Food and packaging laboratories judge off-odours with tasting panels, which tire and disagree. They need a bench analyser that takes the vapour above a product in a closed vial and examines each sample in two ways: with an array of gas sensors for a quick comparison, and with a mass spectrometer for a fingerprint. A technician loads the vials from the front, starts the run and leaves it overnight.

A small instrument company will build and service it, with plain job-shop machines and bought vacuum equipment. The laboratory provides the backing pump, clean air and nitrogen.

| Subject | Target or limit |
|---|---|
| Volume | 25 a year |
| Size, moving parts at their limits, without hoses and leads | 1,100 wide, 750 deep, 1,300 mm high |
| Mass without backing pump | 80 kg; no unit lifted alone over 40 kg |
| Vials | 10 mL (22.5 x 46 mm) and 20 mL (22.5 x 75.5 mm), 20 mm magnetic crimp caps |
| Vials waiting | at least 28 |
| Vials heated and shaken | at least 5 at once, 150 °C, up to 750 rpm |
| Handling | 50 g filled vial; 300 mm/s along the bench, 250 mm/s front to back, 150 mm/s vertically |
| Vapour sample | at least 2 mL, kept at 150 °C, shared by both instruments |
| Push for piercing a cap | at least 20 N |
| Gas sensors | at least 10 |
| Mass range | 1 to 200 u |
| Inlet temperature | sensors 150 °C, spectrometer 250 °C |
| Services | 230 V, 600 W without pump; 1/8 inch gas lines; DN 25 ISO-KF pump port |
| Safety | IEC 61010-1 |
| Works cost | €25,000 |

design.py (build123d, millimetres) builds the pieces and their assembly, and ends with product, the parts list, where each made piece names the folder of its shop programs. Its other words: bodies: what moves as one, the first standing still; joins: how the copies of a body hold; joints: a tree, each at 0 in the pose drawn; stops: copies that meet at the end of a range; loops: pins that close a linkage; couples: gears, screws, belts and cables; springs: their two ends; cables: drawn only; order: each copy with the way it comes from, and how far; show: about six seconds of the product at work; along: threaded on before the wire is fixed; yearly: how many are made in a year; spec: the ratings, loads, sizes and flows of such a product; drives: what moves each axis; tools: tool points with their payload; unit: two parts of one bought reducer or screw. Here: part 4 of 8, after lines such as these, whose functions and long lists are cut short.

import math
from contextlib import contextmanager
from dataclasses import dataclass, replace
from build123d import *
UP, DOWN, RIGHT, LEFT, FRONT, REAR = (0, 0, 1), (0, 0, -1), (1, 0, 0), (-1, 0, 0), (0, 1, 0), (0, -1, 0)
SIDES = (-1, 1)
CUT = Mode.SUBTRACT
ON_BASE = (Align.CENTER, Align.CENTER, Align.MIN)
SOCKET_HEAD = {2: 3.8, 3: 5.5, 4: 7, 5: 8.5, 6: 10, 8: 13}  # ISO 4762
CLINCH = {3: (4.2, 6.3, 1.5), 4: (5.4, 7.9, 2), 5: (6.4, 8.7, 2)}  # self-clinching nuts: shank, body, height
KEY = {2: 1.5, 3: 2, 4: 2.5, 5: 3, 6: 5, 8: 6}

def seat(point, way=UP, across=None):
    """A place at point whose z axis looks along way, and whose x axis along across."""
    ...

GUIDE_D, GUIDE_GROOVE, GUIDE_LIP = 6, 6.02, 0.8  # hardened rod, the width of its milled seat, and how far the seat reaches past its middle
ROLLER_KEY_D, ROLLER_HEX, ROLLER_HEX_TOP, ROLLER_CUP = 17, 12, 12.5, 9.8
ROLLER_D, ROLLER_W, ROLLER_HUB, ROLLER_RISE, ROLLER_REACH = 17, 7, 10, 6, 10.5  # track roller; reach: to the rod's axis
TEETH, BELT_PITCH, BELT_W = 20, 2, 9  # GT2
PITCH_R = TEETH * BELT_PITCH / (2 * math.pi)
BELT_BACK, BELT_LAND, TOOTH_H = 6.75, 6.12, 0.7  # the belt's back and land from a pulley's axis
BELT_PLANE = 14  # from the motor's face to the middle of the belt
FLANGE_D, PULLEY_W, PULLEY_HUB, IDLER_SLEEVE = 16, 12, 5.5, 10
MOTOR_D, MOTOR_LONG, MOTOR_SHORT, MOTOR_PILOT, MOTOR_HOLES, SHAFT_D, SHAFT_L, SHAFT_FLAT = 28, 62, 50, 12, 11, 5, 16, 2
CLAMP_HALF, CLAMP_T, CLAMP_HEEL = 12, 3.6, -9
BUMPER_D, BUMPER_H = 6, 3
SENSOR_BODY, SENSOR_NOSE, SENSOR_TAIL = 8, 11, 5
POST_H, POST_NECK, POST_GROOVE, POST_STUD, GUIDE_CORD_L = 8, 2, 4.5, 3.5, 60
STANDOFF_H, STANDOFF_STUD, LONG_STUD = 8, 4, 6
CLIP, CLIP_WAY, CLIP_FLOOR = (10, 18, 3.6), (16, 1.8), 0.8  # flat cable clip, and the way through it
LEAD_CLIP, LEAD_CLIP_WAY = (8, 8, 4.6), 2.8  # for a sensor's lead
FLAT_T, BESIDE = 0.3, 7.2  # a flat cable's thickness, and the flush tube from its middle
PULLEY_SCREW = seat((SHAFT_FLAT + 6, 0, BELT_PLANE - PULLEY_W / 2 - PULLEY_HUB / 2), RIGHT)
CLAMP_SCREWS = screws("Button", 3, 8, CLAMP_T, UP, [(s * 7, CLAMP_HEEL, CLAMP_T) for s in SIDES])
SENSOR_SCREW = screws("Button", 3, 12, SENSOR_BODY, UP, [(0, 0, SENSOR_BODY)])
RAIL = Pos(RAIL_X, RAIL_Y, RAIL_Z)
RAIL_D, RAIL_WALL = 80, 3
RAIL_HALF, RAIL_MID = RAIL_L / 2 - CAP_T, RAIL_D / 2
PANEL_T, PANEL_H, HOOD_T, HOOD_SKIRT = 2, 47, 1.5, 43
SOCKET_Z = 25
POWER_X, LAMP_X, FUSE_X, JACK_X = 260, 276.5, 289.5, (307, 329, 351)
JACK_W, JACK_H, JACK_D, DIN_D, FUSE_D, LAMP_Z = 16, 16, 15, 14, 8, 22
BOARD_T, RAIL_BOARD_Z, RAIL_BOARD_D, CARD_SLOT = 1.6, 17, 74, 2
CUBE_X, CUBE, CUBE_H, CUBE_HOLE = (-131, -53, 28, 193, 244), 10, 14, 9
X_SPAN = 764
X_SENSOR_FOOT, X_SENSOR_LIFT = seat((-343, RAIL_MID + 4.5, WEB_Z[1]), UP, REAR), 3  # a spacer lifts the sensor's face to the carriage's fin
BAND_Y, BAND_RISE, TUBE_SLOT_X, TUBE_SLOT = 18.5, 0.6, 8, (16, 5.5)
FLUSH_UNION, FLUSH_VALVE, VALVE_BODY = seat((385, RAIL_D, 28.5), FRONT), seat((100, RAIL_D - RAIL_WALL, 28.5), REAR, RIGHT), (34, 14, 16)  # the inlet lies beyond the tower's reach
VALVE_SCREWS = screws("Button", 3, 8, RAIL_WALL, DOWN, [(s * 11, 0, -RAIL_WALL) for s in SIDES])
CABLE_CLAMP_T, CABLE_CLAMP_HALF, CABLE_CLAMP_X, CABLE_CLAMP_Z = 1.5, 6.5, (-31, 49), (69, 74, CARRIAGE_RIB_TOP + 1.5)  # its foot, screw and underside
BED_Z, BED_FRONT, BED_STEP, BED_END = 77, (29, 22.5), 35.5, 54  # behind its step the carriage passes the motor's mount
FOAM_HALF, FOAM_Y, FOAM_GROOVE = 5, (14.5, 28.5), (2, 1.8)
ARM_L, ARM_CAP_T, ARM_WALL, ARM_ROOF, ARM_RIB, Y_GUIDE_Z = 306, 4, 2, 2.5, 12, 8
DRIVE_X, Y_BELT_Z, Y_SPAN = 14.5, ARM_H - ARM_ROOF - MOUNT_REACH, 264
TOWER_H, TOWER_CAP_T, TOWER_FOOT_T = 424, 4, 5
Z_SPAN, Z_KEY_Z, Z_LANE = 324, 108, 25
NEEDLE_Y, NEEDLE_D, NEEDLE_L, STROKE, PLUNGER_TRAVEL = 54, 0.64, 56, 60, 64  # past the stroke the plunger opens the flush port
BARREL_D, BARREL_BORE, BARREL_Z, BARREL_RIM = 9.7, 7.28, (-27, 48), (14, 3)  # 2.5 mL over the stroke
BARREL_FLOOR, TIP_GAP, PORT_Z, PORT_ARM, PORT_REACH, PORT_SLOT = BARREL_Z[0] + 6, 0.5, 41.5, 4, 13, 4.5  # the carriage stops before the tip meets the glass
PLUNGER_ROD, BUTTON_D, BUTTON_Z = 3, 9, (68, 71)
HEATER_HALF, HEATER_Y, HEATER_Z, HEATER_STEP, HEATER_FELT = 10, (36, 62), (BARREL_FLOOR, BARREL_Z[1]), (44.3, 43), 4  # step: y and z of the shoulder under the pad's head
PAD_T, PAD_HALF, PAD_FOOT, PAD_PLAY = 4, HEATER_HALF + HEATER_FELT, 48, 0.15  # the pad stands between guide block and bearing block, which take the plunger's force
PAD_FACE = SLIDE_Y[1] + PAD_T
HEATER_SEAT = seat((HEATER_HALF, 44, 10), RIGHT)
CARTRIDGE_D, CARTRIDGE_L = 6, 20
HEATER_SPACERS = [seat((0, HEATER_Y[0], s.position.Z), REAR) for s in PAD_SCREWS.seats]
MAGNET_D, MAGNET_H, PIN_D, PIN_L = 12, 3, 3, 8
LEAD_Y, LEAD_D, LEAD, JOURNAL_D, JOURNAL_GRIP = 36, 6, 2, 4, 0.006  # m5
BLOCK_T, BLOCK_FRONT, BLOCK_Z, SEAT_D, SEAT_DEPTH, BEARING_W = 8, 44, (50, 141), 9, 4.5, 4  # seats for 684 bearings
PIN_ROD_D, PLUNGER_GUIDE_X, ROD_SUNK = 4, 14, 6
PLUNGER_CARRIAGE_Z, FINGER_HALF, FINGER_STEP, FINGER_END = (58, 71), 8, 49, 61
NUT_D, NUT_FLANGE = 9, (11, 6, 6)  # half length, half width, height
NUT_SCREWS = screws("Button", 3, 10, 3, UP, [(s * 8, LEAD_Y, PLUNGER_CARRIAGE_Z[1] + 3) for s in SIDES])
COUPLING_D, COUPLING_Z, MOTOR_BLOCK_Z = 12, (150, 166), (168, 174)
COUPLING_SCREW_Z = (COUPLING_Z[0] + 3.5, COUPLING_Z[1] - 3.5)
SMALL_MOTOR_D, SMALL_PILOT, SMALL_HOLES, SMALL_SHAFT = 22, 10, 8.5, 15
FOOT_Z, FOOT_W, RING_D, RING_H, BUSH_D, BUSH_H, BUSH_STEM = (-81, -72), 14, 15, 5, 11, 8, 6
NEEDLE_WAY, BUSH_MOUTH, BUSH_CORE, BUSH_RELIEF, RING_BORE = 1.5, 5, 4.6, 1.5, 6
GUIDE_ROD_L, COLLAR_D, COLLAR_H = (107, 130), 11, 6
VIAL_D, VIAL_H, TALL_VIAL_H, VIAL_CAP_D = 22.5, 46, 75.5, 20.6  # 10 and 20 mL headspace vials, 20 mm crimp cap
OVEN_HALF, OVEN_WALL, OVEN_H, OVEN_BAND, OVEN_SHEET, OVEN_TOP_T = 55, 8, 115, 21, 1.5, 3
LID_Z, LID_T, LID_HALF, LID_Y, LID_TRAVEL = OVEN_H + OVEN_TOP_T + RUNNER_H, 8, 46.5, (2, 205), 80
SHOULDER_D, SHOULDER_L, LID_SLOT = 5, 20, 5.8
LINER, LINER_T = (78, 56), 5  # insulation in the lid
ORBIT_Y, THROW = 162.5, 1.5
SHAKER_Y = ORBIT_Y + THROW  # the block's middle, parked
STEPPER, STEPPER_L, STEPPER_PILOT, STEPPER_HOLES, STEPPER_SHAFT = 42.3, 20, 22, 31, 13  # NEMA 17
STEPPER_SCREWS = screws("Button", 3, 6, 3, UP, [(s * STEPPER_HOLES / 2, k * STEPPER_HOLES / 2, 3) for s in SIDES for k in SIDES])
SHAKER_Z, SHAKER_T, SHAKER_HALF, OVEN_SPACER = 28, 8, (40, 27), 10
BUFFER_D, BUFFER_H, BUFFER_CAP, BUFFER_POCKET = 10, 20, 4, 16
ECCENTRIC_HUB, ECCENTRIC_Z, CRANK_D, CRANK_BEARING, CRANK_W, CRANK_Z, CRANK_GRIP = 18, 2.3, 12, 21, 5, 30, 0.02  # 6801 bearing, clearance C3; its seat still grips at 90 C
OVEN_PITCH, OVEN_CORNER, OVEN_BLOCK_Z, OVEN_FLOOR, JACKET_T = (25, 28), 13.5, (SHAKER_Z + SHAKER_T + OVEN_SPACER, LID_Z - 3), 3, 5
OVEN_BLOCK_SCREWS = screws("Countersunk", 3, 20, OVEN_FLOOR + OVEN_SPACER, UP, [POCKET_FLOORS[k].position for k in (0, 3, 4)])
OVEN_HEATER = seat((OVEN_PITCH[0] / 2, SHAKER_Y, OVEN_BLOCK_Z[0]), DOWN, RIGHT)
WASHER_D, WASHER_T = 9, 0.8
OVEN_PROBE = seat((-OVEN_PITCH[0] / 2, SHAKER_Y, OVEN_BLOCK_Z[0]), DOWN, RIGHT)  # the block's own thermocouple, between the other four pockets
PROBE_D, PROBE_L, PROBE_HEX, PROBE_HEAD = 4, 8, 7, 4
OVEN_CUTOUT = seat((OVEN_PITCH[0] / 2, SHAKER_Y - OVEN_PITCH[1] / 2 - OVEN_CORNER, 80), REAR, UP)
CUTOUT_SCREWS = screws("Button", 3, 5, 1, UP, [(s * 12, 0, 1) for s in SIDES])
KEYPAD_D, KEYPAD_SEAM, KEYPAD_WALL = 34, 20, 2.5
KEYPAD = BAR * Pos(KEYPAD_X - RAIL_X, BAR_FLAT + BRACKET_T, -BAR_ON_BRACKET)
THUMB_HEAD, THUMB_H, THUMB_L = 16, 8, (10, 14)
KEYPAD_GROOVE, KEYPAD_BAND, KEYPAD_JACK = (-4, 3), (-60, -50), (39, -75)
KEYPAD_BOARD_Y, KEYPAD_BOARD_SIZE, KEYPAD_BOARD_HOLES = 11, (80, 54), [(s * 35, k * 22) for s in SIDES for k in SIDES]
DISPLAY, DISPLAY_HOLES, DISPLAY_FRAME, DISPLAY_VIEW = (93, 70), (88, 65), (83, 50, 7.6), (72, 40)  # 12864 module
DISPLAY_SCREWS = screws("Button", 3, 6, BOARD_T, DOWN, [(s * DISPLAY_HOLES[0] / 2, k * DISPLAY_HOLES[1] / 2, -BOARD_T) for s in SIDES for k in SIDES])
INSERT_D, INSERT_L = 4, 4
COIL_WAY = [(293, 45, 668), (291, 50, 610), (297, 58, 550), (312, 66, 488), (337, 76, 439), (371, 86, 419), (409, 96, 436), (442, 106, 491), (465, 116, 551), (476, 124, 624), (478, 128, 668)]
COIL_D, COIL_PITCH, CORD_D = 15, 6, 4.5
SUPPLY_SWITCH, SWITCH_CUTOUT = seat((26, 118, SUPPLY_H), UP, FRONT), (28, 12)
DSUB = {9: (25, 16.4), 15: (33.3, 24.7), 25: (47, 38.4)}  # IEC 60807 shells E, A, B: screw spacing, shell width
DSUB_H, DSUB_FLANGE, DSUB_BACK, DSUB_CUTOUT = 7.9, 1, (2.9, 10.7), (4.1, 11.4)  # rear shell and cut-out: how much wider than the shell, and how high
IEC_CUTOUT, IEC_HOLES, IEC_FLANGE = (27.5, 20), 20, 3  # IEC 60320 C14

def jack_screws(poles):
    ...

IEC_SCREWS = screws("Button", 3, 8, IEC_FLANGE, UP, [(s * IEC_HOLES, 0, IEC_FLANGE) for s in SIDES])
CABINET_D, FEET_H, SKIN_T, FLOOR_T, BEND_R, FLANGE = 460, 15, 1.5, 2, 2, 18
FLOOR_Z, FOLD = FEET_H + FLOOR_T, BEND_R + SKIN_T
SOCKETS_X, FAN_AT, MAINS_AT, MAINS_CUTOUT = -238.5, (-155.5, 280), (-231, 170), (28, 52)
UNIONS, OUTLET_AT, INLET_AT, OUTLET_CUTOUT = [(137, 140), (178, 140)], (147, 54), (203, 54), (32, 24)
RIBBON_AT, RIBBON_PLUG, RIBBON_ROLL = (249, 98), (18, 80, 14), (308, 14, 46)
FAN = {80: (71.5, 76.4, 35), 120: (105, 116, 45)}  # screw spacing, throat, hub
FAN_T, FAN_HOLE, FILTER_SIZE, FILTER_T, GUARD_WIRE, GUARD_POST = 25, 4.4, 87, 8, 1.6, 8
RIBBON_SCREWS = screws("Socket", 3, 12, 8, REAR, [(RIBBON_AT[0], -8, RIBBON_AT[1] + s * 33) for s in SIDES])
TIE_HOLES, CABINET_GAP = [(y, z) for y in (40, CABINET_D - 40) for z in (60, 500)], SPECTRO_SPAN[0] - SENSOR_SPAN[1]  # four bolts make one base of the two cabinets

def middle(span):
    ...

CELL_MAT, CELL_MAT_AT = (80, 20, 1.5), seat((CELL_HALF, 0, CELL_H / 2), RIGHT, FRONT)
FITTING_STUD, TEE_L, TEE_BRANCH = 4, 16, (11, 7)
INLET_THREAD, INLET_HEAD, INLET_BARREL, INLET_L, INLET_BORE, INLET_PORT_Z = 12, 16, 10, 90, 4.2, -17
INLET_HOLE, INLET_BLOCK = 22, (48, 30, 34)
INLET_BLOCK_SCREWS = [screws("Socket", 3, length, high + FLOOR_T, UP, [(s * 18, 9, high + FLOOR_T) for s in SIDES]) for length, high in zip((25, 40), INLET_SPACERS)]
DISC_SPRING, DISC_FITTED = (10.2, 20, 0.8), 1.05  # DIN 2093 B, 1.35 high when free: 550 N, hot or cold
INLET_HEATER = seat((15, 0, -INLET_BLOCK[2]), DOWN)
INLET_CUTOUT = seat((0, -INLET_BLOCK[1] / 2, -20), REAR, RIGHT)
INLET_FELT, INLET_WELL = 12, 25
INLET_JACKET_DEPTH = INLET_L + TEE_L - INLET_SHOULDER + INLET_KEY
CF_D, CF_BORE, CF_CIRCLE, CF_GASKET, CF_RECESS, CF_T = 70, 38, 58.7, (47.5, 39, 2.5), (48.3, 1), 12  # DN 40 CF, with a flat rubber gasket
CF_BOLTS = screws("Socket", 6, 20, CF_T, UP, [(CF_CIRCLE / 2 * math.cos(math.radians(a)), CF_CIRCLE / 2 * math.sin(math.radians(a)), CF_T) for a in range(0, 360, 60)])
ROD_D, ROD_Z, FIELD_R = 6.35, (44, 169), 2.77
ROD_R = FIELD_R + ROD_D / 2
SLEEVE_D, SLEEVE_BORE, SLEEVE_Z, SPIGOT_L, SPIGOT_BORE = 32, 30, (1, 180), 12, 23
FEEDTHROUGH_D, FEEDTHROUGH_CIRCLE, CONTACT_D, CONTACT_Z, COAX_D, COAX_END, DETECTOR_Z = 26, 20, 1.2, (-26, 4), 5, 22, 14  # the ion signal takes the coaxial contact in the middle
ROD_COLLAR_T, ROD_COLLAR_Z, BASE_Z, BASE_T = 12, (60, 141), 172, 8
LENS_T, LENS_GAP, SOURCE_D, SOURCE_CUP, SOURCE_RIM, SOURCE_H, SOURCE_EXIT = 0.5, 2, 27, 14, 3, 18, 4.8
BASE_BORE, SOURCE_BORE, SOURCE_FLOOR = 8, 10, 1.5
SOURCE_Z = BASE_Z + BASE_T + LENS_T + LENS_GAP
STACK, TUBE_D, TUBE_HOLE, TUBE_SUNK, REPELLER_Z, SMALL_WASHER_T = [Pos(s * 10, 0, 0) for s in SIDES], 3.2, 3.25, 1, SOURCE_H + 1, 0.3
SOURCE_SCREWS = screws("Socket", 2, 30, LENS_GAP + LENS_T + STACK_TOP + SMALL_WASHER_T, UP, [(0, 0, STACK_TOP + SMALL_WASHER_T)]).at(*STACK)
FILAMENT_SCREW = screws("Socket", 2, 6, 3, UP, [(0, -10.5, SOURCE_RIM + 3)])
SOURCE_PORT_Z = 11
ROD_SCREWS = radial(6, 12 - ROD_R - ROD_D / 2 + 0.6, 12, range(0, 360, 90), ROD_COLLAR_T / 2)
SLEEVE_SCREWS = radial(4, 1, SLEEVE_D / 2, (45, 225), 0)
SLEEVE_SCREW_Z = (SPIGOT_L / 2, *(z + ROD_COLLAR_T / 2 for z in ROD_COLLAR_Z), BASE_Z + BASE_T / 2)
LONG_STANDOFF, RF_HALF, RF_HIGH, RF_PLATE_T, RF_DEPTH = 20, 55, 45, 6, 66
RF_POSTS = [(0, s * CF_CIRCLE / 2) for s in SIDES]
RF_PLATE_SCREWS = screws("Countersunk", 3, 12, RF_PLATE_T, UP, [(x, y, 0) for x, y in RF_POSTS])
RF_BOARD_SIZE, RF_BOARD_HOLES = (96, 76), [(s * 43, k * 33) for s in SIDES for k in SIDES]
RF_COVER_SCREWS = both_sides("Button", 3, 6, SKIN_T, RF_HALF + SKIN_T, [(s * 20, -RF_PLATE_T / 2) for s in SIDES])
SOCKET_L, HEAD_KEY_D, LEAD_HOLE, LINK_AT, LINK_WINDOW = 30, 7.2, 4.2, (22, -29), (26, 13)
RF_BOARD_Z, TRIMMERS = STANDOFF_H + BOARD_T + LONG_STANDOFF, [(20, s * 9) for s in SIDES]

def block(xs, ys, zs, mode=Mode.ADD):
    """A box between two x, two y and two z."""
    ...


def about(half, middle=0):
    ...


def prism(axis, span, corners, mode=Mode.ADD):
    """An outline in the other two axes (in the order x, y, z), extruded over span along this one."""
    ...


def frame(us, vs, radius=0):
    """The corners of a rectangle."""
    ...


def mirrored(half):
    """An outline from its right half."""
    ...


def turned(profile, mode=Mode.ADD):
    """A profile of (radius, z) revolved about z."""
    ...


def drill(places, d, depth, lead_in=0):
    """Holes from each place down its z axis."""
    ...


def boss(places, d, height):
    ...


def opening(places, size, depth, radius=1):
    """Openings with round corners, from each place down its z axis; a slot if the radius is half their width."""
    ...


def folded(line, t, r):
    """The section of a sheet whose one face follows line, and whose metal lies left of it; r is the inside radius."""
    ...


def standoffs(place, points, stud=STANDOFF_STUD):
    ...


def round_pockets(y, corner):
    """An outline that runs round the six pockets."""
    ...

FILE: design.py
def make_analyser_flange():
    recess, spigot = CF_RECESS[0] / 2, SLEEVE_BORE / 2 - 0.05
    with BuildPart() as flange:
        turned([(FEEDTHROUGH_D / 2, -CF_T), (CF_D / 2, -CF_T), (CF_D / 2, 0), (SLEEVE_D / 2, 0), (SLEEVE_D / 2, SLEEVE_Z[0]), (spigot, SLEEVE_Z[0]), (spigot, SPIGOT_L - 0.5), (spigot - 0.5, SPIGOT_L),
                (SPIGOT_BORE / 2, SPIGOT_L), (SPIGOT_BORE / 2, 0), (FEEDTHROUGH_D / 2, 0)])
        turned(frame((SLEEVE_D / 2, recess), (-CF_RECESS[1], 0)), CUT)
        CF_BOLTS.at(Rot(0, 180, 0)).clear()
        standoffs(Rot(0, 180, 0) * Pos(0, 0, CF_T), RF_POSTS, LONG_STUD).tap()
        SLEEVE_SCREWS.at(Pos(0, 0, SLEEVE_SCREW_Z[0])).tap(SLEEVE_BORE / 2 - SPIGOT_BORE / 2 + 1)
    return flange.part


def make_analyser_sleeve():
    with BuildPart() as sleeve:
        turned(frame((SLEEVE_BORE / 2, SLEEVE_D / 2), SLEEVE_Z))
        drill([seat((0, SLEEVE_D / 2, z), FRONT) for z in (30, 50, 86, 106, 126)], 12, SLEEVE_D)  # the pump draws through these
        replace(SLEEVE_SCREWS, grip=2).at(*[Pos(0, 0, z) for z in SLEEVE_SCREW_Z]).clear()
    return sleeve.part


def make_filter_rod():
    with BuildPart() as rod:
        turned([(0, ROD_Z[0]), (ROD_D / 2 - 0.3, ROD_Z[0]), (ROD_D / 2, ROD_Z[0] + 0.3), (ROD_D / 2, ROD_Z[1] - 0.3), (ROD_D / 2 - 0.3, ROD_Z[1]), (0, ROD_Z[1])])
        replace(ROD_SCREWS, seats=ROD_SCREWS.seats[:1], grip=0).at(*[Pos(-ROD_R, 0, z) for z in ROD_COLLAR_Z]).tap()
    return rod.part


def make_source_base():
    with BuildPart() as base:
        turned(frame((BASE_BORE / 2, SLEEVE_BORE / 2 - 0.05), (0, BASE_T)))
        SOURCE_SCREWS.at(Pos(0, 0, SOURCE_Z - BASE_Z)).tap(BASE_T)
        drill([place * Pos(0, 0, BASE_T) for place in STACK], TUBE_HOLE, TUBE_SUNK)
        SLEEVE_SCREWS.at(Pos(0, 0, BASE_T / 2)).tap()
    return base.part


def make_ion_lens():
    with BuildPart() as lens:
        turned(frame((1.5, SOURCE_D / 2), (0, LENS_T)))
        drill([place * Pos(0, 0, LENS_T) for place in STACK], TUBE_D + 0.2, LENS_T)
    return lens.part


def make_ion_source():
    with BuildPart() as source:  # its filament keeps it at about 200 C
        turned([(SOURCE_EXIT / 2, 0), (SOURCE_D / 2, 0), (SOURCE_D / 2, SOURCE_RIM), (SOURCE_CUP / 2, SOURCE_RIM), (SOURCE_CUP / 2, SOURCE_H), (SOURCE_BORE / 2, SOURCE_H),
                (SOURCE_BORE / 2, SOURCE_FLOOR), (SOURCE_EXIT / 2, SOURCE_FLOOR)])
        drill([seat((0, SOURCE_CUP / 2, SOURCE_PORT_Z), FRONT)], 2.5, SOURCE_CUP)  # gas comes in from above, electrons from below
        drill([place * Pos(0, 0, SOURCE_RIM) for place in STACK], TUBE_HOLE, SOURCE_RIM)
        FILAMENT_SCREW.tap(SOURCE_RIM)
    return source.part


def make_repeller():
    with BuildPart() as repeller:  # narrow, so that the key reaches the filament's screw
        prism("z", (0, LENS_T), frame(about(SOURCE_D / 2), about(SOURCE_CUP / 2), 5))
        drill([place * Pos(0, 0, LENS_T) for place in STACK], TUBE_D + 0.2, LENS_T)
    return repeller.part


def make_head_plate():
    with BuildPart() as plate:
        prism("z", (-RF_PLATE_T, 0), frame(about(RF_HALF), about(RF_HIGH), 1))
        drill([Pos()], FEEDTHROUGH_D + 2, RF_PLATE_T)
        opening([Pos(*LINK_AT, 0)], LINK_WINDOW, RF_PLATE_T, 3)
        RF_PLATE_SCREWS.clear()
        standoffs(Pos(), RF_BOARD_HOLES).tap(RF_PLATE_T)
        RF_COVER_SCREWS.tap()
    return plate.part


def make_head_shield():
    half, high, rim, top = RF_HALF + SKIN_T, RF_HIGH + SKIN_T + 0.3, -RF_PLATE_T - 2, RF_DEPTH
    with BuildPart() as shield:
        prism("y", about(high - FOLD - 0.5), folded([(half, rim), (half, top), (-half, top), (-half, rim)], SKIN_T, BEND_R))
        prism("x", about(half - FOLD - 0.5), folded([(high, rim), (high, top), (-high, top), (-high, rim)], SKIN_T, BEND_R))
        RF_COVER_SCREWS.clear()
        drill([Pos(x, y, top) for x, y in RF_POSTS + TRIMMERS], HEAD_KEY_D, SKIN_T)  # for the head's two screws, and the tuning tool
    return shield.part


# ================================================================ bought parts, modelled simply to their sizes
def hexagon(across, zs, mode=Mode.ADD):
    with BuildSketch(Plane.XY.offset(zs[0])) as sketch:
        RegularPolygon(across / 2, 6, major_radius=False)
    extrude(sketch.sketch, amount=zs[1] - zs[0], mode=mode)


def round_part(profile):
    with BuildPart() as part:
        turned(profile)
    return part.part


def ring(bore, d, zs):
    return round_part(frame((bore / 2, d / 2), zs))


def o_ring(bore, cord):
    with BuildPart() as part:
        Torus((bore + cord) / 2, cord / 2)
    return part.part


def make_screw(head, d, length):
    """ISO 7380 button head, ISO 4762 socket head or ISO 10642 countersunk head."""
    r, tip = d / 2, 0.12 * d
    crown = {"Button": [(r, 0), (0.95 * d, 0), (0.95 * d, 0.08 * d), (0.78 * d, 0.33 * d), (0.45 * d, 0.55 * d)],
             "Socket": [(r, 0), (SOCKET_HEAD.get(d) / 2, 0), (SOCKET_HEAD.get(d) / 2, d)],
             "Countersunk": [(r, -0.62 * d), (1.12 * d, 0)]}[head]
    top = crown[-1][1]
    with BuildPart() as screw:
        turned([(0, -length), (r - tip, -length), (r, tip - length), *crown, (0, top)])
        hexagon(KEY[d], (top - 0.4 * d, top), CUT)
    return screw.part


def make_set_screw():
    with BuildPart() as screw:
        turned([(0, -6), (1.15, -6), (1.5, -5.65), (1.5, 0), (0, 0)])
        hexagon(1.5, (-1.5, 0), CUT)
    return screw.part


def make_jack_screw():
    with BuildPart() as screw:
        hexagon(4.75, (0, 5))
        boss([Pos(0, 0, -6)], 3, 6)
        drill([Pos(0, 0, 5)], 2.4, 3.5)
    return screw.part


def standoff(high, stud):
    with BuildPart() as part:
        hexagon(5.5, (0, high))
        boss([Pos(0, 0, -stud)], 3, stud)
        drill([Pos(0, 0, high)], 3, 6.8)
    return part.part


def make_standoff():
    return standoff(STANDOFF_H, STANDOFF_STUD)


def make_long_standoff():
    return standoff(LONG_STANDOFF, LONG_STUD)


def make_board_cube():
    with BuildPart() as cube:
        block(about(CUBE / 2), about(CUBE / 2), (0, CUBE_H))
        drill([seat((0, -CUBE / 2, CUBE_HOLE), REAR)], 3, CUBE)
        drill([seat((0, 0, 0), DOWN)], 3, 6)
    return cube.part


def clinch_nut(d):
    shank, body, high = CLINCH[d]
    return round_part([(d / 2, -0.9), (shank / 2, -0.9), (shank / 2, 0), (body / 2, 0), (body / 2, high), (d / 2, high)])


def make_clinch_nut_m3():
    return clinch_nut(3)


def make_clinch_nut_m4():
    return clinch_nut(4)


def make_clinch_nut_m5():
    return clinch_nut(5)


def panel_nut(d, across, high):
    with BuildPart() as nut:
        hexagon(across, (0, high))
        drill([Pos(0, 0, high)], d, high)
    return nut.part


def make_nut_m3():
    return panel_nut(3, 5.5, 2.4)


def make_nut_m4():
    return panel_nut(4, 7, 3.2)


def make_nut_m8():
    return panel_nut(8, 13, 4)


def make_nut_m12():
    return panel_nut(12, 18, 6)


def make_nut_m10():
    return panel_nut(10, 16, 5)


def make_disc_spring():
    bore, d, t = DISC_SPRING
    return round_part([(d / 2, 0), (d / 2, t), (bore / 2, DISC_FITTED), (bore / 2, DISC_FITTED - t)])


def make_small_washer():
    return ring(2.2, 5, (0, SMALL_WASHER_T))


def make_tie_spacer():
    return ring(5.3, 20, (0, CABINET_GAP))


def make_cable_clip():
    long, wide, high = CLIP
    with BuildPart() as clip:
        block(about(long / 2), about(wide / 2), (0, high))
        block(about(long / 2), about(CLIP_WAY[0] / 2), (CLIP_FLOOR, CLIP_FLOOR + CLIP_WAY[1]), CUT)
    return clip.part


def make_lead_clip():
    long, wide, high = LEAD_CLIP
    with BuildPart() as clip:
        block(about(long / 2), about(wide / 2), (0, CLIP_FLOOR))
        block(about(long / 4), about(LEAD_CLIP_WAY / 2 + 1), (CLIP_FLOOR, high))
        drill([seat((long / 2, 0, CLIP_FLOOR + LEAD_CLIP_WAY / 2 + 0.1), RIGHT)], LEAD_CLIP_WAY, long)
    return clip.part


def make_clamp_pad():
    low = BED_Z + 2 * FLAT_T
    with BuildPart() as pad:  # as it is squeezed
        block(about(FOAM_HALF), FOAM_Y, (low, CABLE_CLAMP_Z[2]))
        block(about(FOAM_HALF), about(FOAM_GROOVE[0] / 2, BAND_Y), (low, low + FOAM_GROOVE[1]), CUT)
    return pad.part


def make_guard_post():
    return ring(4.3, 7, (0, GUARD_POST))


def make_large_washer():
    return ring(3.2, WASHER_D, (0, WASHER_T))


def make_insert():
    return ring(3, INSERT_D, (-INSERT_L, 0))


def make_dowel():
    return round_part([(0, 0), (1.2, 0), (PIN_D / 2, 0.3), (PIN_D / 2, PIN_L - 0.3), (1.2, PIN_L), (0, PIN_L)])


def make_magnet():
    return ring(0, MAGNET_D, (0, MAGNET_H))


def make_bumper():
    return round_part([(0, -BUMPER_H), (2.5, -BUMPER_H), (BUMPER_D / 2, 0), (0, 0)])


def make_cabinet_foot():
    return round_part([(0, -FEET_H), (12.5, -FEET_H), (15, 0), (2, 0), (2, 6), (0, 6)])


def make_shoulder_screw():
    with BuildPart() as screw:
        turned([(0, -8), (2, -8), (2, 0), (SHOULDER_D / 2, 0), (SHOULDER_D / 2, SHOULDER_L), (4.5, SHOULDER_L), (4.5, SHOULDER_L + 4), (0, SHOULDER_L + 4)])
        hexagon(2.5, (SHOULDER_L + 2, SHOULDER_L + 4), CUT)
    return screw.part


def make_torque_pin():
    with BuildPart() as pin:
        turned([(0, -5), (2, -5), (2, 0), (SHOULDER_D / 2, 0), (SHOULDER_D / 2, 9.5), (2, 10), (0, 10)])
        hexagon(7, (0, 2.5))
    return pin.part


def thumb_screw(length):
    with BuildPart() as screw:
        turned([(0, -length), (2, -length), (2, 0), (4, 0), (4, 3), (THUMB_HEAD / 2, 3), (THUMB_HEAD / 2, THUMB_H + 1), (THUMB_HEAD / 2 - 2, THUMB_H + 3), (0, THUMB_H + 3)])
        drill([Rot(0, 0, a) * Pos(THUMB_HEAD / 2 + 0.4, 0, THUMB_H + 3) for a in range(0, 360, 45)], 2.4, THUMB_H)
    return screw.part


def make_bar_screw():
    return thumb_screw(THUMB_L[0])


def make_keypad_screw():
    return thumb_screw(THUMB_L[1])


def make_guide_screw():
    return round_part([(0, -6), (1.15, -6), (1.5, -5.65), (1.5, 0), (6, 0), (6, 2.5), (0, 2.5)])


def make_spring_post():
    with BuildPart() as post:
        turned([(0, -POST_STUD), (1.5, -POST_STUD), (1.5, 0), (POST_NECK / 2, 0), (POST_NECK / 2, POST_H - 2), (2, POST_H - 2), (2, POST_H), (0, POST_H)])
        hexagon(4, (0, 3))
    return post.part


def make_guide_cord():
    with BuildPart() as cord:
        boss([Pos()], 2.2, GUIDE_CORD_L)
        eyes = [seat((0, -1.2, z), FRONT) for z in (0, GUIDE_CORD_L)]
        boss(eyes, 6, 2.4)
        drill([e * Pos(0, 0, 2.4) for e in eyes], POST_NECK, 2.4)
    return cord.part


# ---- guides and drives
def make_x_rod():
    return ring(0, GUIDE_D, (0, 2 * RAIL_HALF))


def make_y_rod():
    return ring(0, GUIDE_D, (0, ARM_L))


def make_z_rod():
    return ring(0, GUIDE_D, (0, TOWER_H))


def make_plunger_rod():
    return ring(0, PIN_ROD_D, (BLOCK_Z[0] + BLOCK_T - ROD_SUNK, BLOCK_Z[1] + ROD_SUNK))


def make_short_guide_rod():
    return ring(0, PIN_ROD_D, (0, GUIDE_ROD_L[0]))


def make_long_guide_rod():
    return ring(0, PIN_ROD_D, (0, GUIDE_ROD_L[1]))


def make_shaft_collar():
    with BuildPart() as collar:
        turned(frame((PIN_ROD_D / 2 + 0.01, COLLAR_D / 2), (0, COLLAR_H)))
        drill([seat((COLLAR_D / 2, 0, COLLAR_H / 2), RIGHT), seat((0, COLLAR_D / 2, COLLAR_H / 2), FRONT)], 3, COLLAR_D / 2)
    return collar.part


def roller():
    (low, high), r = about(ROLLER_W / 2, ROLLER_RISE), ROLLER_D / 2
    turned([(2.55, 0), (4, 0), (4, low), (r, low), (r, high), (4, high), (4, ROLLER_HUB), (2.55, ROLLER_HUB)])
    with Locations((0, 0, ROLLER_RISE)):
        Torus(ROLLER_REACH, GUIDE_D / 2 + 0.01, mode=CUT)


def make_fixed_roller():
    with BuildPart() as part:
        roller()
    return part.part


def make_roller():
    with BuildPart() as part:
        roller()
        hexagon(ROLLER_HEX, (ROLLER_RISE + ROLLER_W / 2, ROLLER_HEX_TOP))
        drill([Pos(0, 0, ROLLER_HEX_TOP)], ROLLER_CUP, ROLLER_HEX_TOP - ROLLER_HUB)  # the screw's head lies inside the hexagon
        drill([Pos(0, 0, ROLLER_HUB)], 5.1, ROLLER_HUB)
    return part.part


def gearmotor(d, length, pilot, holes_at, shaft):
    """Gearhead, motor and encoder behind a face with a pilot and two M3 holes."""
    r = d / 2
    with BuildPart() as motor:
        turned([(shaft / 2 + 0.05, -5), (shaft / 2 + 0.05, 1.5), (pilot / 2, 1.5), (pilot / 2, 0), (r, 0), (r, -15), (r - 0.5, -15), (r - 0.5, 7 - length), (r - 1.5, 7 - length), (r - 1.5, -length), (0, -length), (0, -5)])
        drill([Pos(0, s * holes_at, 0) for s in SIDES], 3, 5)
    return motor.part


def make_x_motor():
    return gearmotor(MOTOR_D, MOTOR_LONG, MOTOR_PILOT, MOTOR_HOLES, SHAFT_D)


def make_short_motor():
    return gearmotor(MOTOR_D, MOTOR_SHORT, MOTOR_PILOT, MOTOR_HOLES, SHAFT_D)


def flatted_shaft(length):
    with BuildPart() as shaft:
        boss([Pos(0, 0, -5)], SHAFT_D, length + 5)
        block((SHAFT_FLAT, SHAFT_D), about(SHAFT_D), (3, length), CUT)
    return shaft.part


def make_motor_shaft():
    return flatted_shaft(SHAFT_L)


def make_shaker_motor():
    half, corner = STEPPER / 2, STEPPER / 2 - 4
    with BuildPart() as motor:
        prism("z", (-STEPPER_L, 0), mirrored([(corner, -half), (half, -corner), (half, corner), (corner, half)]))
        boss([Pos()], STEPPER_PILOT, 2)
        drill([Pos(0, 0, 2)], SHAFT_D + 0.1, 7)
        drill([Pos(s.position.X, s.position.Y, 0) for s in STEPPER_SCREWS.seats], 3, 4.5)
    return motor.part


def make_shaker_motor_shaft():
    return flatted_shaft(STEPPER_SHAFT)


def make_plunger_motor():
    return gearmotor(SMALL_MOTOR_D, MOTOR_SHORT, SMALL_PILOT, SMALL_HOLES, JOURNAL_D)


def make_plunger_motor_shaft():
    return ring(0, JOURNAL_D, (-5, SMALL_SHAFT))


def toothed_wheel(bore):
    """Twenty grooves between two flanges, about the belt's plane."""
    low, high = about(PULLEY_W / 2, BELT_PLANE)
    turned([(bore / 2, low), (FLANGE_D / 2, low), (FLANGE_D / 2, low + 1), (BELT_LAND - 0.02, low + 1), (BELT_LAND - 0.02, high - 1), (FLANGE_D / 2, high - 1), (FLANGE_D / 2, high), (bore / 2, high)])
    with BuildSketch(Plane.XY.offset(low + 1)) as grooves:
        with PolarLocations(BELT_LAND - 0.25, TEETH, 180 / TEETH):
            Trapezoid(1.5, 1, 75, rotation=90)
    extrude(grooves.sketch, amount=PULLEY_W - 2, mode=CUT)


def make_pulley():
    with BuildPart() as pulley:
        toothed_wheel(SHAFT_D + 0.02)
        turned(frame((SHAFT_D / 2 + 0.01, FLANGE_D / 2), (BELT_PLANE - PULLEY_W / 2 - PULLEY_HUB, BELT_PLANE - PULLEY_W / 2)))
        drill([PULLEY_SCREW], 3, FLANGE_D / 2)
    return pulley.part


def make_idler():
    with BuildPart() as idler:
        toothed_wheel(6.1)
    return idler.part


def make_idler_sleeve():
    return ring(3.1, 6, about(IDLER_SLEEVE / 2, BELT_PLANE))


def belt(span):
    """An endless belt round pulleys at x = 0 and x = span, in a drive's belt plane."""
    def point(s, r):
        for sign, x in ((1, 0), (-1, span)):
            if s < span:
                return x + sign * s, sign * r
            s -= span
            if s < math.pi * PITCH_R:
                return span - x + sign * r * math.sin(s / PITCH_R), sign * r * math.cos(s / PITCH_R)
            s -= math.pi * PITCH_R

    tooth = [(-0.6, BELT_LAND), (-0.35, BELT_LAND - TOOTH_H), (0.35, BELT_LAND - TOOTH_H), (0.6, BELT_LAND)]
    low = BELT_PLANE - BELT_W / 2
    with BuildPart() as loop:
        with BuildSketch(Plane.XY.offset(low)) as back:
            with Locations((span / 2, 0)):
                SlotCenterToCenter(span, 2 * BELT_BACK)
        inside = Wire.make_polygon([(*point((k + 0.5) * BELT_PITCH + u, r), low) for k in range(span + TEETH) for u, r in tooth])
        extrude(Face(back.sketch.face().outer_wire(), [inside]), amount=BELT_W, dir=UP)
    return loop.part


def make_x_belt():
    return belt(X_SPAN)


def make_y_belt():
    return belt(Y_SPAN)


def make_z_belt():
    return belt(Z_SPAN)


def make_belt_clamp():
    land = BELT_BACK - BELT_LAND
    with BuildPart() as clamp:
        block(about(CLAMP_HALF), (CLAMP_HEEL - 3.3, BELT_W / 2 + 0.3), (0, CLAMP_T))
        block(about(CLAMP_HALF), about(BELT_W / 2 + 0.3), (0, land), CUT)
        opening([seat((x, 0, 0), DOWN, FRONT) for x in range(1 - CLAMP_HALF, CLAMP_HALF, BELT_PITCH)], (BELT_W + 0.6, 1.3), land + TOOTH_H + 0.05, 0.1)
        CLAMP_SCREWS.clear()
    return clamp.part


def make_home_sensor():
    with BuildPart() as sensor:
        block((-SENSOR_TAIL, SENSOR_NOSE), about(SENSOR_BODY / 2), (0, SENSOR_BODY))
        SENSOR_SCREW.clear()
    return sensor.part


def make_sensor_spacer():
    return ring(3.2, SENSOR_BODY, (0, X_SENSOR_LIFT))


def make_lead_screw():
    low, high, j = BLOCK_Z[0] + BLOCK_T - SEAT_DEPTH + BEARING_W, BLOCK_Z[1] + SEAT_DEPTH - BEARING_W, (JOURNAL_D + JOURNAL_GRIP) / 2
    return round_part([(0, low - 5), (j, low - 5), (j, low), (LEAD_D / 2 - 0.3, low), (LEAD_D / 2, low + 0.3), (LEAD_D / 2, high - 0.3), (LEAD_D / 2 - 0.3, high), (j, high), (j, middle(COUPLING_Z) - 0.5), (0, middle(COUPLING_Z) - 0.5)])


def make_lead_nut():
    (half, wide, high), top = NUT_FLANGE, PLUNGER_CARRIAGE_Z[1]
    with BuildPart() as nut:
        prism("z", (top, top + high), frame(about(half + 0.5), about(wide, LEAD_Y), 3))
        boss([Pos(0, LEAD_Y, top - 10)], NUT_D, 10)
        drill([Pos(0, LEAD_Y, top + high)], LEAD_D + 0.1, high + 10)
        NUT_SCREWS.clear(sunk=high - NUT_SCREWS.grip)
    return nut.part


def make_coupling():
    with BuildPart() as coupling:
        turned(frame((JOURNAL_D / 2 + 0.01, COUPLING_D / 2), COUPLING_Z))
        drill([seat((COUPLING_D / 2, 0, z), RIGHT) for z in COUPLING_SCREW_Z], 3, COUPLING_D / 2)
    return coupling.part


def make_short_set_screw():
    with BuildPart() as screw:
        turned([(0, -4), (1.15, -4), (1.5, -3.65), (1.5, 0), (0, 0)])
        hexagon(1.5, (-1.5, 0), CUT)
    return screw.part


def make_screw_bearing_inner():
    return ring(JOURNAL_D, 5.6, (0, BEARING_W))


def make_screw_bearing_outer():
    return ring(5.64, SEAT_D, (0, BEARING_W))


def make_crank_bearing_inner():
    return ring(CRANK_D, 14.9, (0, CRANK_W))


def make_crank_bearing_outer():
    return ring(14.94, CRANK_BEARING, (0, CRANK_W))


def make_rubber_mount():
    with BuildPart() as mount:  # as it leans when fitted
        with BuildSketch():
            Circle(BUFFER_D / 2)
        with BuildSketch(Plane((0, THROW, BUFFER_H - BUFFER_CAP))):
            Circle(BUFFER_D / 2)
        loft()
        boss([Pos(0, 0, -5)], 3, 5)
    return mount.part


def make_mount_cap():
    with BuildPart() as cap:
        boss([Pos(0, THROW, BUFFER_H - BUFFER_CAP)], BUFFER_D, BUFFER_CAP)
        drill([Pos(0, THROW, BUFFER_H)], 3, BUFFER_CAP)
    return cap.part


def make_oven_jacket():
    low, high, lead = OVEN_BLOCK_Z[0] - OVEN_SPACER, OVEN_H - 1, OVEN_HEATER.position
    with BuildPart() as jacket:
        prism("z", (low, high), round_pockets(SHAKER_Y, OVEN_CORNER + JACKET_T))
        prism("z", (OVEN_BLOCK_Z[0], high), round_pockets(SHAKER_Y, OVEN_CORNER), CUT)
        drill([s * Pos(0, 0, -OVEN_FLOOR) for s in OVEN_BLOCK_SCREWS.seats], 7.2, OVEN_SPACER)
        block(about(3.5, lead.X), (0, lead.Y), (low, OVEN_BLOCK_Z[0]), CUT)  # for the cartridge's leads
        block((lead.X - 3.5, lead.X + 12), about(5.5, lead.Y), (low, OVEN_BLOCK_Z[0]), CUT)
        block(about(4.5, OVEN_PROBE.position.X), (0, OVEN_PROBE.position.Y + 4.5), (low, OVEN_BLOCK_Z[0]), CUT)  # for the thermocouple
        opening([OVEN_CUTOUT * Pos(0, 0, JACKET_T)], (33, 17), JACKET_T, 4)
    return jacket.part


def make_syringe_jacket():
    zs, front = (HEATER_Z[0], HEATER_STEP[1]), HEATER_Y[1] + HEATER_FELT
    with BuildPart() as jacket:
        prism("z", zs, mirrored([(PAD_HALF, PAD_FACE), (PAD_HALF, front, 2 + HEATER_FELT)]))
        prism("z", zs, frame(about(HEATER_HALF), HEATER_Y, 2), CUT)
        drill([s * Pos(0, 0, HEATER_Y[0] - PAD_FACE) for s in HEATER_SPACERS], 7.2, HEATER_Y[0] - PAD_FACE)
        drill([HEATER_SEAT * Pos(0, 0, HEATER_FELT)], CARTRIDGE_D + 1, HEATER_FELT)  # for the cartridge's leads
        block(about(PORT_SLOT / 2), (HEATER_Y[1], front), (PORT_Z - PORT_SLOT / 2, zs[1]), CUT)
    return jacket.part


def inlet_felt(grow):
    return frame(about(INLET_BLOCK[0] / 2 + grow), about(INLET_BLOCK[1] / 2 + grow), 2 + grow)


def make_inlet_jacket():
    floor_z = -INLET_BLOCK[2]
    with BuildPart() as jacket:
        prism("z", (-INLET_JACKET_DEPTH, 0), inlet_felt(INLET_FELT))
        prism("z", (floor_z, 0), inlet_felt(0), CUT)
        drill([Pos(0, 0, floor_z)], INLET_WELL, INLET_JACKET_DEPTH)
        block((0, INLET_HEATER.position.X + 3.5), about(3), (-INLET_JACKET_DEPTH, floor_z), CUT)  # for the cartridge's leads
        block(about(2), (-INLET_BLOCK[1], 0), (-INLET_JACKET_DEPTH, 12 - INLET_JACKET_DEPTH), CUT)  # for the vent line
        opening([INLET_CUTOUT * Pos(0, 0, INLET_FELT)], (33, 17), INLET_FELT, 4)
    return jacket.part


def make_inlet_jacket_lid():
    with BuildPart() as part:
        prism("z", (0, INLET_FELT), inlet_felt(INLET_FELT))
        drill([Pos(0, 0, INLET_FELT)], INLET_HEAD + 0.4, INLET_FELT)
        drill([Pos(s.position.X, s.position.Y, INLET_FELT) for s in INLET_BLOCK_SCREWS[1].seats], 7.2, INLET_FELT)
    return part.part


def make_lid_liner():
    with BuildPart() as liner:
        prism("z", (LID_Z + 0.2, LID_Z + LINER_T), frame(about(LINER[0] / 2 - 0.2), about(LINER[1] / 2 - 0.2, ORBIT_Y), OVEN_CORNER))
    return liner.part

# ---- syringe, vials, heaters
def make_syringe():
    (low, high), r, (rim, t) = BARREL_Z, BARREL_D / 2, BARREL_RIM
    with BuildPart() as syringe:
        turned([(0.15, low - NEEDLE_L), (NEEDLE_D / 2, low - NEEDLE_L + 1), (NEEDLE_D / 2, low), (r, low), (r, high), (rim / 2, high), (rim / 2, high + t), (BARREL_BORE / 2, high + t), (BARREL_BORE / 2, BARREL_FLOOR), (0.15, BARREL_FLOOR)])
        boss([seat((0, r - 1, PORT_Z), FRONT)], PORT_ARM, PORT_REACH - r + 1)  # the flush port
        drill([seat((0, PORT_REACH, PORT_Z), FRONT)], 1, PORT_REACH)
    return syringe.part


def make_flush_valve():
    long, wide, high = VALVE_BODY
    with BuildPart() as valve:
        block(about(long / 2), about(wide / 2), (0, high))
        boss([seat((s * long / 2, 0, 6), (s, 0, 0)) for s in SIDES], 5.5, 6)
        drill([s * Pos(0, 0, -RAIL_WALL) for s in VALVE_SCREWS.seats], 3, 6)
    return valve.part


def make_plunger():
    low, r = BARREL_FLOOR + TIP_GAP, BARREL_BORE / 2 - 0.02
    return round_part([(0, low), (r, low), (r, low + 6), (PLUNGER_ROD / 2, low + 6), (PLUNGER_ROD / 2, BUTTON_Z[0]), (BUTTON_D / 2, BUTTON_Z[0]), (BUTTON_D / 2, BUTTON_Z[1]), (0, BUTTON_Z[1])])


def make_vial_magnet():
    return ring(RING_BORE, RING_D, (-RING_H, 0))


def vial(high):
    r = VIAL_D / 2
    return round_part([(0, 0), (r - 2, 0), (r, 2), (r, high - 13), (8, high - 8), (8, high - 4), (9.8, high - 4), (9.8, high - 1), (6.3, high - 1), (6.3, high - 9), (r - 1.2, high - 13.5), (r - 1.2, 2.5), (r - 2.5, 1.2), (0, 1.2)])


def vial_cap(high):
    r = VIAL_CAP_D / 2
    return round_part([(8.5, high - 4.5), (r, high - 4.5), (r, high + 0.5), (r - 0.5, high + 1), (4, high + 1), (4, high + 0.5), (0.5, high + 0.5), (0.5, high - 1), (9.8, high - 1), (9.8, high - 4), (8.5, high - 4)])


def make_vial():
    return vial(VIAL_H)


def make_vial_cap():
    return vial_cap(VIAL_H)


def make_tall_vial():
    return vial(TALL_VIAL_H)


def make_tall_vial_cap():
    return vial_cap(TALL_VIAL_H)


def make_chamber_heater():
    with BuildPart() as mat:
        prism("z", (0, CELL_MAT[2]), frame(about(CELL_MAT[0] / 2), about(CELL_MAT[1] / 2), 2))
    return mat.part


def make_cartridge():
    return ring(0, CARTRIDGE_D, (-CARTRIDGE_L, 0))


def make_oven_thermocouple():
    with BuildPart() as probe:
        boss([Pos(0, 0, -PROBE_L)], PROBE_D, PROBE_L)
        hexagon(PROBE_HEX, (0, PROBE_HEAD))
    return probe.part


def make_cutout():
    with BuildPart() as cutout:
        prism("z", (0, 1), frame(about(15.5), about(4), 3))
        turned([(0, 0), (8.1, 0), (8.1, 4.5), (7.5, 4.5), (7.5, 13), (0, 13)])
        for s in SIDES:
            block(about(3.15), about(0.4, s * 5), (13, 22))
        CUTOUT_SCREWS.clear()
    return cutout.part


# ---- sockets, plugs and controls
def d_shape(width, high, grow=0):
    return [(-width / 2 - grow, high / 2 + grow, 2), (width / 2 + grow, high / 2 + grow, 2), (width / 2 - 1.4 + grow, -high / 2 - grow, 2), (1.4 - width / 2 - grow, -high / 2 - grow, 2)]


def dsub(poles):
    spacing, width = DSUB[poles]
    with BuildPart() as socket:
        prism("z", (0, DSUB_FLANGE), frame(about(spacing / 2 + 3), about(6.2), 1))
        prism("z", (DSUB_FLANGE, 7), d_shape(width, DSUB_H))
        prism("z", (-8, 0), frame(about((width + DSUB_BACK[0]) / 2), about(DSUB_BACK[1] / 2), 1.5))
        with BuildSketch(Plane.XY.offset(7)):
            with Locations(*[((k - (poles - 1) / 2) * 1.38, 1.42 - 2.84 * (k % 2)) for k in range(poles)]):
                Rectangle(1, 1)
        extrude(amount=-3, mode=CUT)
        jack_screws(poles).clear()
    return socket.part


def make_socket_9():
    return dsub(9)


def make_socket_15():
    return dsub(15)


def make_socket_25():
    return dsub(25)


def make_plug():
    with BuildPart() as plug:
        prism("y", about(7), mirrored([(19.5, 6.5), (19.5, 14, 2), (7, 30, 2), (4, 30), (4, 34)]))
        prism("z", (2, 6.5), d_shape(DSUB[15][1], DSUB_H, 0.8))
        prism("z", (2, 7), d_shape(DSUB[15][1], DSUB_H, -0.01), CUT)  # grips the socket's shell
    return plug.part


def make_modular_jack():
    with BuildPart() as jack:
        block(about(JACK_W / 2), about(JACK_H / 2), (-JACK_D, 0))
        block(about(5.9), about(4.5), (-12, 0), CUT)
    return jack.part


def make_power_socket():
    with BuildPart() as socket:
        block(about(8), about(SOCKET_Z - RAIL_BOARD_Z), (-16, 0))
        boss([Pos()], DIN_D, 3)
        drill([Pos(s * 2.5, k * 2, 3) for s in SIDES for k in SIDES], 1.6, 8)
    return socket.part


def make_fuse_holder():
    with BuildPart() as holder:
        block(about(5), about(LAMP_Z - RAIL_BOARD_Z), (-28, 0))
        boss([Pos()], FUSE_D, 4)
        block(about(FUSE_D), about(0.5), (3, 4), CUT)
    return holder.part


def make_rail_lamp():
    with BuildPart() as lamp:
        block(about(2.5), about(LAMP_Z - RAIL_BOARD_Z), (-6, 0))
        boss([Pos()], 3, 3.5)
    return lamp.part


def make_supply_lamp():
    return round_part([(0, -12), (2.1, -12), (2.1, 0), (2.8, 0), (2.8, 1), (1.5, 2), (0, 2)])


def make_supply_socket():
    with BuildPart() as socket:
        turned([(0, -12), (6, -12), (6, 0), (7.5, 0), (7.5, 2), (0, 2)])
        drill([Pos(s * 2.5, k * 2, 2) for s in SIDES for k in SIDES], 1.6, 8)
    return socket.part


def make_lamp():
    return round_part([(0, -14), (4, -14), (4, 0), (5.5, 0), (5.5, 1.5), (3.5, 2.5), (2, 5), (0, 5.5)])


def make_union(inner=3.2):
    with BuildPart() as union:
        turned([(0, -14), (4, -14), (4, 7), (0, 7)])
        hexagon(12, (0, 3.5))
        hexagon(11, (6, 14))
        drill([Pos(0, 0, 14)], 3.2, 14)
        drill([Pos()], inner, 14)
    return union.part


def make_tube_fitting():
    with BuildPart() as fitting:
        turned([(0, -FITTING_STUD), (2.5, -FITTING_STUD), (2.5, 6), (0, 6)])
        hexagon(7, (0, 3))
        hexagon(7, (5, 11))
        drill([Pos(0, 0, 11)], 1.6, 11 + FITTING_STUD)
    return fitting.part


def make_tube_tee():
    reach, z = TEE_BRANCH
    with BuildPart() as tee:
        turned([(0, -FITTING_STUD), (2.5, -FITTING_STUD), (2.5, TEE_L), (0, TEE_L)])
        hexagon(7, (0, 3))
        hexagon(7, (TEE_L - 5, TEE_L))
        boss([seat((0, 0, z), RIGHT)], 4.5, reach)
        boss([seat((reach - 5, 0, z), RIGHT)], 7, 5)
        drill([Pos(0, 0, TEE_L)], 1.6, TEE_L + FITTING_STUD)
        drill([seat((reach, 0, z), RIGHT)], 1.5, reach)
    return tee.part


def mains_part(flange, body, mouth_y):
    """A flange with two screws, a body behind the panel, and the IEC 60320 mouth."""
    prism("z", (0, IEC_FLANGE), flange)
    prism("z", (-18, 0), frame(about(body[0] / 2 - 0.2), about(body[1] / 2 - 0.2), 1.5))
    prism("z", (-13, IEC_FLANGE), mirrored([(12, mouth_y - 8), (12, mouth_y + 3), (7, mouth_y + 8)]), CUT)
    for x, y in ((-7, -2), (7, -2), (0, 2)):
        block(about(1, x), about(2, mouth_y + y), (-13, 0))
    IEC_SCREWS.clear()


def make_mains_inlet():
    with BuildPart() as inlet:
        mains_part(mirrored([(14, -11.5, 2), (24.5, -3, 2), (24.5, 3, 2), (14, 11.5, 2)]), IEC_CUTOUT, 0)
    return inlet.part


def make_mains_module():
    with BuildPart() as inlet:
        mains_part(mirrored([(15, -32, 2), (26, 0, 6), (15, 32, 2)]), MAINS_CUTOUT, 0)
        block(about(11), (-24, -11), (IEC_FLANGE, IEC_FLANGE + 1.5))  # fuse drawer
        prism("x", about(9), [(13, IEC_FLANGE), (25, IEC_FLANGE), (25, IEC_FLANGE + 4)])  # rocker
    return inlet.part


def make_pump_outlet():
    with BuildPart() as outlet:
        mains_part(frame(about(25), about(15), 4), OUTLET_CUTOUT, 0)
        prism("z", (-13, IEC_FLANGE), mirrored([(10.5, -6.5), (10.5, 2.3), (6.3, 6.5)]))
        opening([Pos(x, y, IEC_FLANGE) for x, y in ((-7, -2), (7, -2), (0, 2))], (2.4, 5), 10, 0.3)
    return outlet.part


def make_rocker():
    long, wide = SWITCH_CUTOUT
    with BuildPart() as rocker:
        prism("z", (-20, 0), frame(about(long / 2 + 0.02), about(wide / 2), 1.6))  # its ends spring against the cutout
        prism("z", (0, 2), frame(about(long / 2 + 2), about(wide / 2 + 2), 1))
        prism("y", about(wide / 2 - 1), [(-long / 2 + 2, 2), (long / 2 - 2, 2), (long / 2 - 2, 6), (0, 3)])
    return rocker.part


def make_ribbon_lead():
    (x, z), (wide, high, deep), (roll_x, roll_y, roll_d) = RIBBON_AT, RIBBON_PLUG, RIBBON_ROLL
    with BuildPart() as lead:
        prism("y", (-deep, 0), frame(about(wide / 2, x), about(high / 2, z), 2))
        with BuildSketch(Plane.XY.offset(z - 35)):
            with BuildLine():
                ThreePointArc((x + 7, -deep), (roll_x - 10, -24), (roll_x + roll_d / 2 - 1, roll_y - 4))
                Line((roll_x + roll_d / 2 - 1, roll_y - 4), (roll_x + roll_d / 2 - 8, roll_y - 4))
                ThreePointArc((roll_x + roll_d / 2 - 8, roll_y - 4), (roll_x - 12, -18), (x + 7, 6 - deep))
                Line((x + 7, 6 - deep), (x + 7, -deep))
            make_face()
        extrude(amount=66)
        with Locations((roll_x, roll_y, z + 18)):
            Cylinder(roll_d / 2, 76)
        fillet(lead.faces().sort_by(Axis.Z)[-1].edges(), 15)
        RIBBON_SCREWS.clear(sunk=deep - RIBBON_SCREWS.grip)
    return lead.part


def keypad_cord_ends():
    """Where the plugs sit: in the middle jack of the rail, and in the keypad's."""
    return RAIL * seat((JACK_X[1], PANEL_T, SOCKET_Z), REAR, RIGHT), KEYPAD * seat((KEYPAD_JACK[0], 0, KEYPAD_JACK[1]), REAR, RIGHT)


def make_cord_plug():
    with BuildPart() as plug:
        block(about(5.9), about(4.5), (-12, 12))
    return plug.part


def make_coiled_cord():
    way = Edge.make_spline([Vector(p) for p in COIL_WAY])
    steps = round(way.length / COIL_PITCH) * 6
    coil = []
    for k in range(steps + 1):
        ahead, turn = way.tangent_at(k / steps), k * math.pi / 3
        across = ahead.cross(Vector(FRONT)).normalized()
        coil.append(way.position_at(k / steps) + (across * math.cos(turn) + ahead.cross(across) * math.sin(turn)) * COIL_D / 2)
    first, last = ([(end * Pos(0, y, z)).position for y, z in tail] for end, tail in zip(keypad_cord_ends(), ([(0, 12), (-2, 19), (-16, 29), (-60, 30)], [(0, 12), (-3, 18), (-11, 22)])))
    points = first + coil + last[::-1]
    path = Edge.make_spline(points, [e.z_axis.direction * s for e, s in zip(keypad_cord_ends(), (1, -1))], scale=False)
    section = Face(Wire.make_circle(CORD_D / 2, Plane(points[0], z_dir=path.tangent_at(0))))
    return Solid.sweep(section, Wire([path.trim(k / 40, (k + 1) / 40) for k in range(40)]))


def make_display():
    with BuildPart() as display:
        block(about(DISPLAY[0] / 2), about(DISPLAY[1] / 2), (-BOARD_T, 0))
        block(about(DISPLAY_FRAME[0] / 2), about(DISPLAY_FRAME[1] / 2), (0, DISPLAY_FRAME[2]))
        drill(DISPLAY_SCREWS.seats, 3.2, BOARD_T)
    return display.part


def make_key_foil():
    with BuildPart() as foil:
        prism("z", (0, 0.8), frame(about(42), about(18), 3))
        with BuildSketch(Plane.XY.offset(0.8)):
            with GridLocations(20, 17, 4, 2):
                RectangleRounded(15, 11, 2)
        extrude(amount=0.6)
    return foil.part


def make_encoder():
    with BuildPart() as encoder:
        low = KEYPAD_BOARD_Y + BOARD_T - KEYPAD_D
        block(about(6), about(6), (low, low + 8))
        turned(frame((3.05, 3.5), (low + 8, -0.5)))
    return encoder.part


def make_encoder_shaft():
    return ring(0, 6, (KEYPAD_BOARD_Y + BOARD_T - KEYPAD_D + 8, 10))


def make_knob():
    return round_part([(3, 1), (16, 1), (15, 13, 2), (0, 13), (0, 10), (3, 10)])


# ---- fans, hose, supplies and gas parts
def fan_frame(size):
    spacing, throat, hub = FAN[size]
    with BuildPart() as part:
        prism("z", (0, FAN_T), frame(about(size / 2), about(size / 2), 4))
        drill([Pos(0, 0, FAN_T)], throat, FAN_T)
        turned([(0, 0), (hub / 2, 0), (hub / 2, 3), (hub / 2 - 3.1, 3), (hub / 2 - 3.1, FAN_T - 4), (0, FAN_T - 4)])
        for angle in (45, 135):
            with Locations(Rot(0, 0, angle)):
                Box(throat + 1, 3, 3, align=ON_BASE)
        drill([Pos(s * spacing / 2, k * spacing / 2, FAN_T) for s in SIDES for k in SIDES], FAN_HOLE, FAN_T)
    return part.part
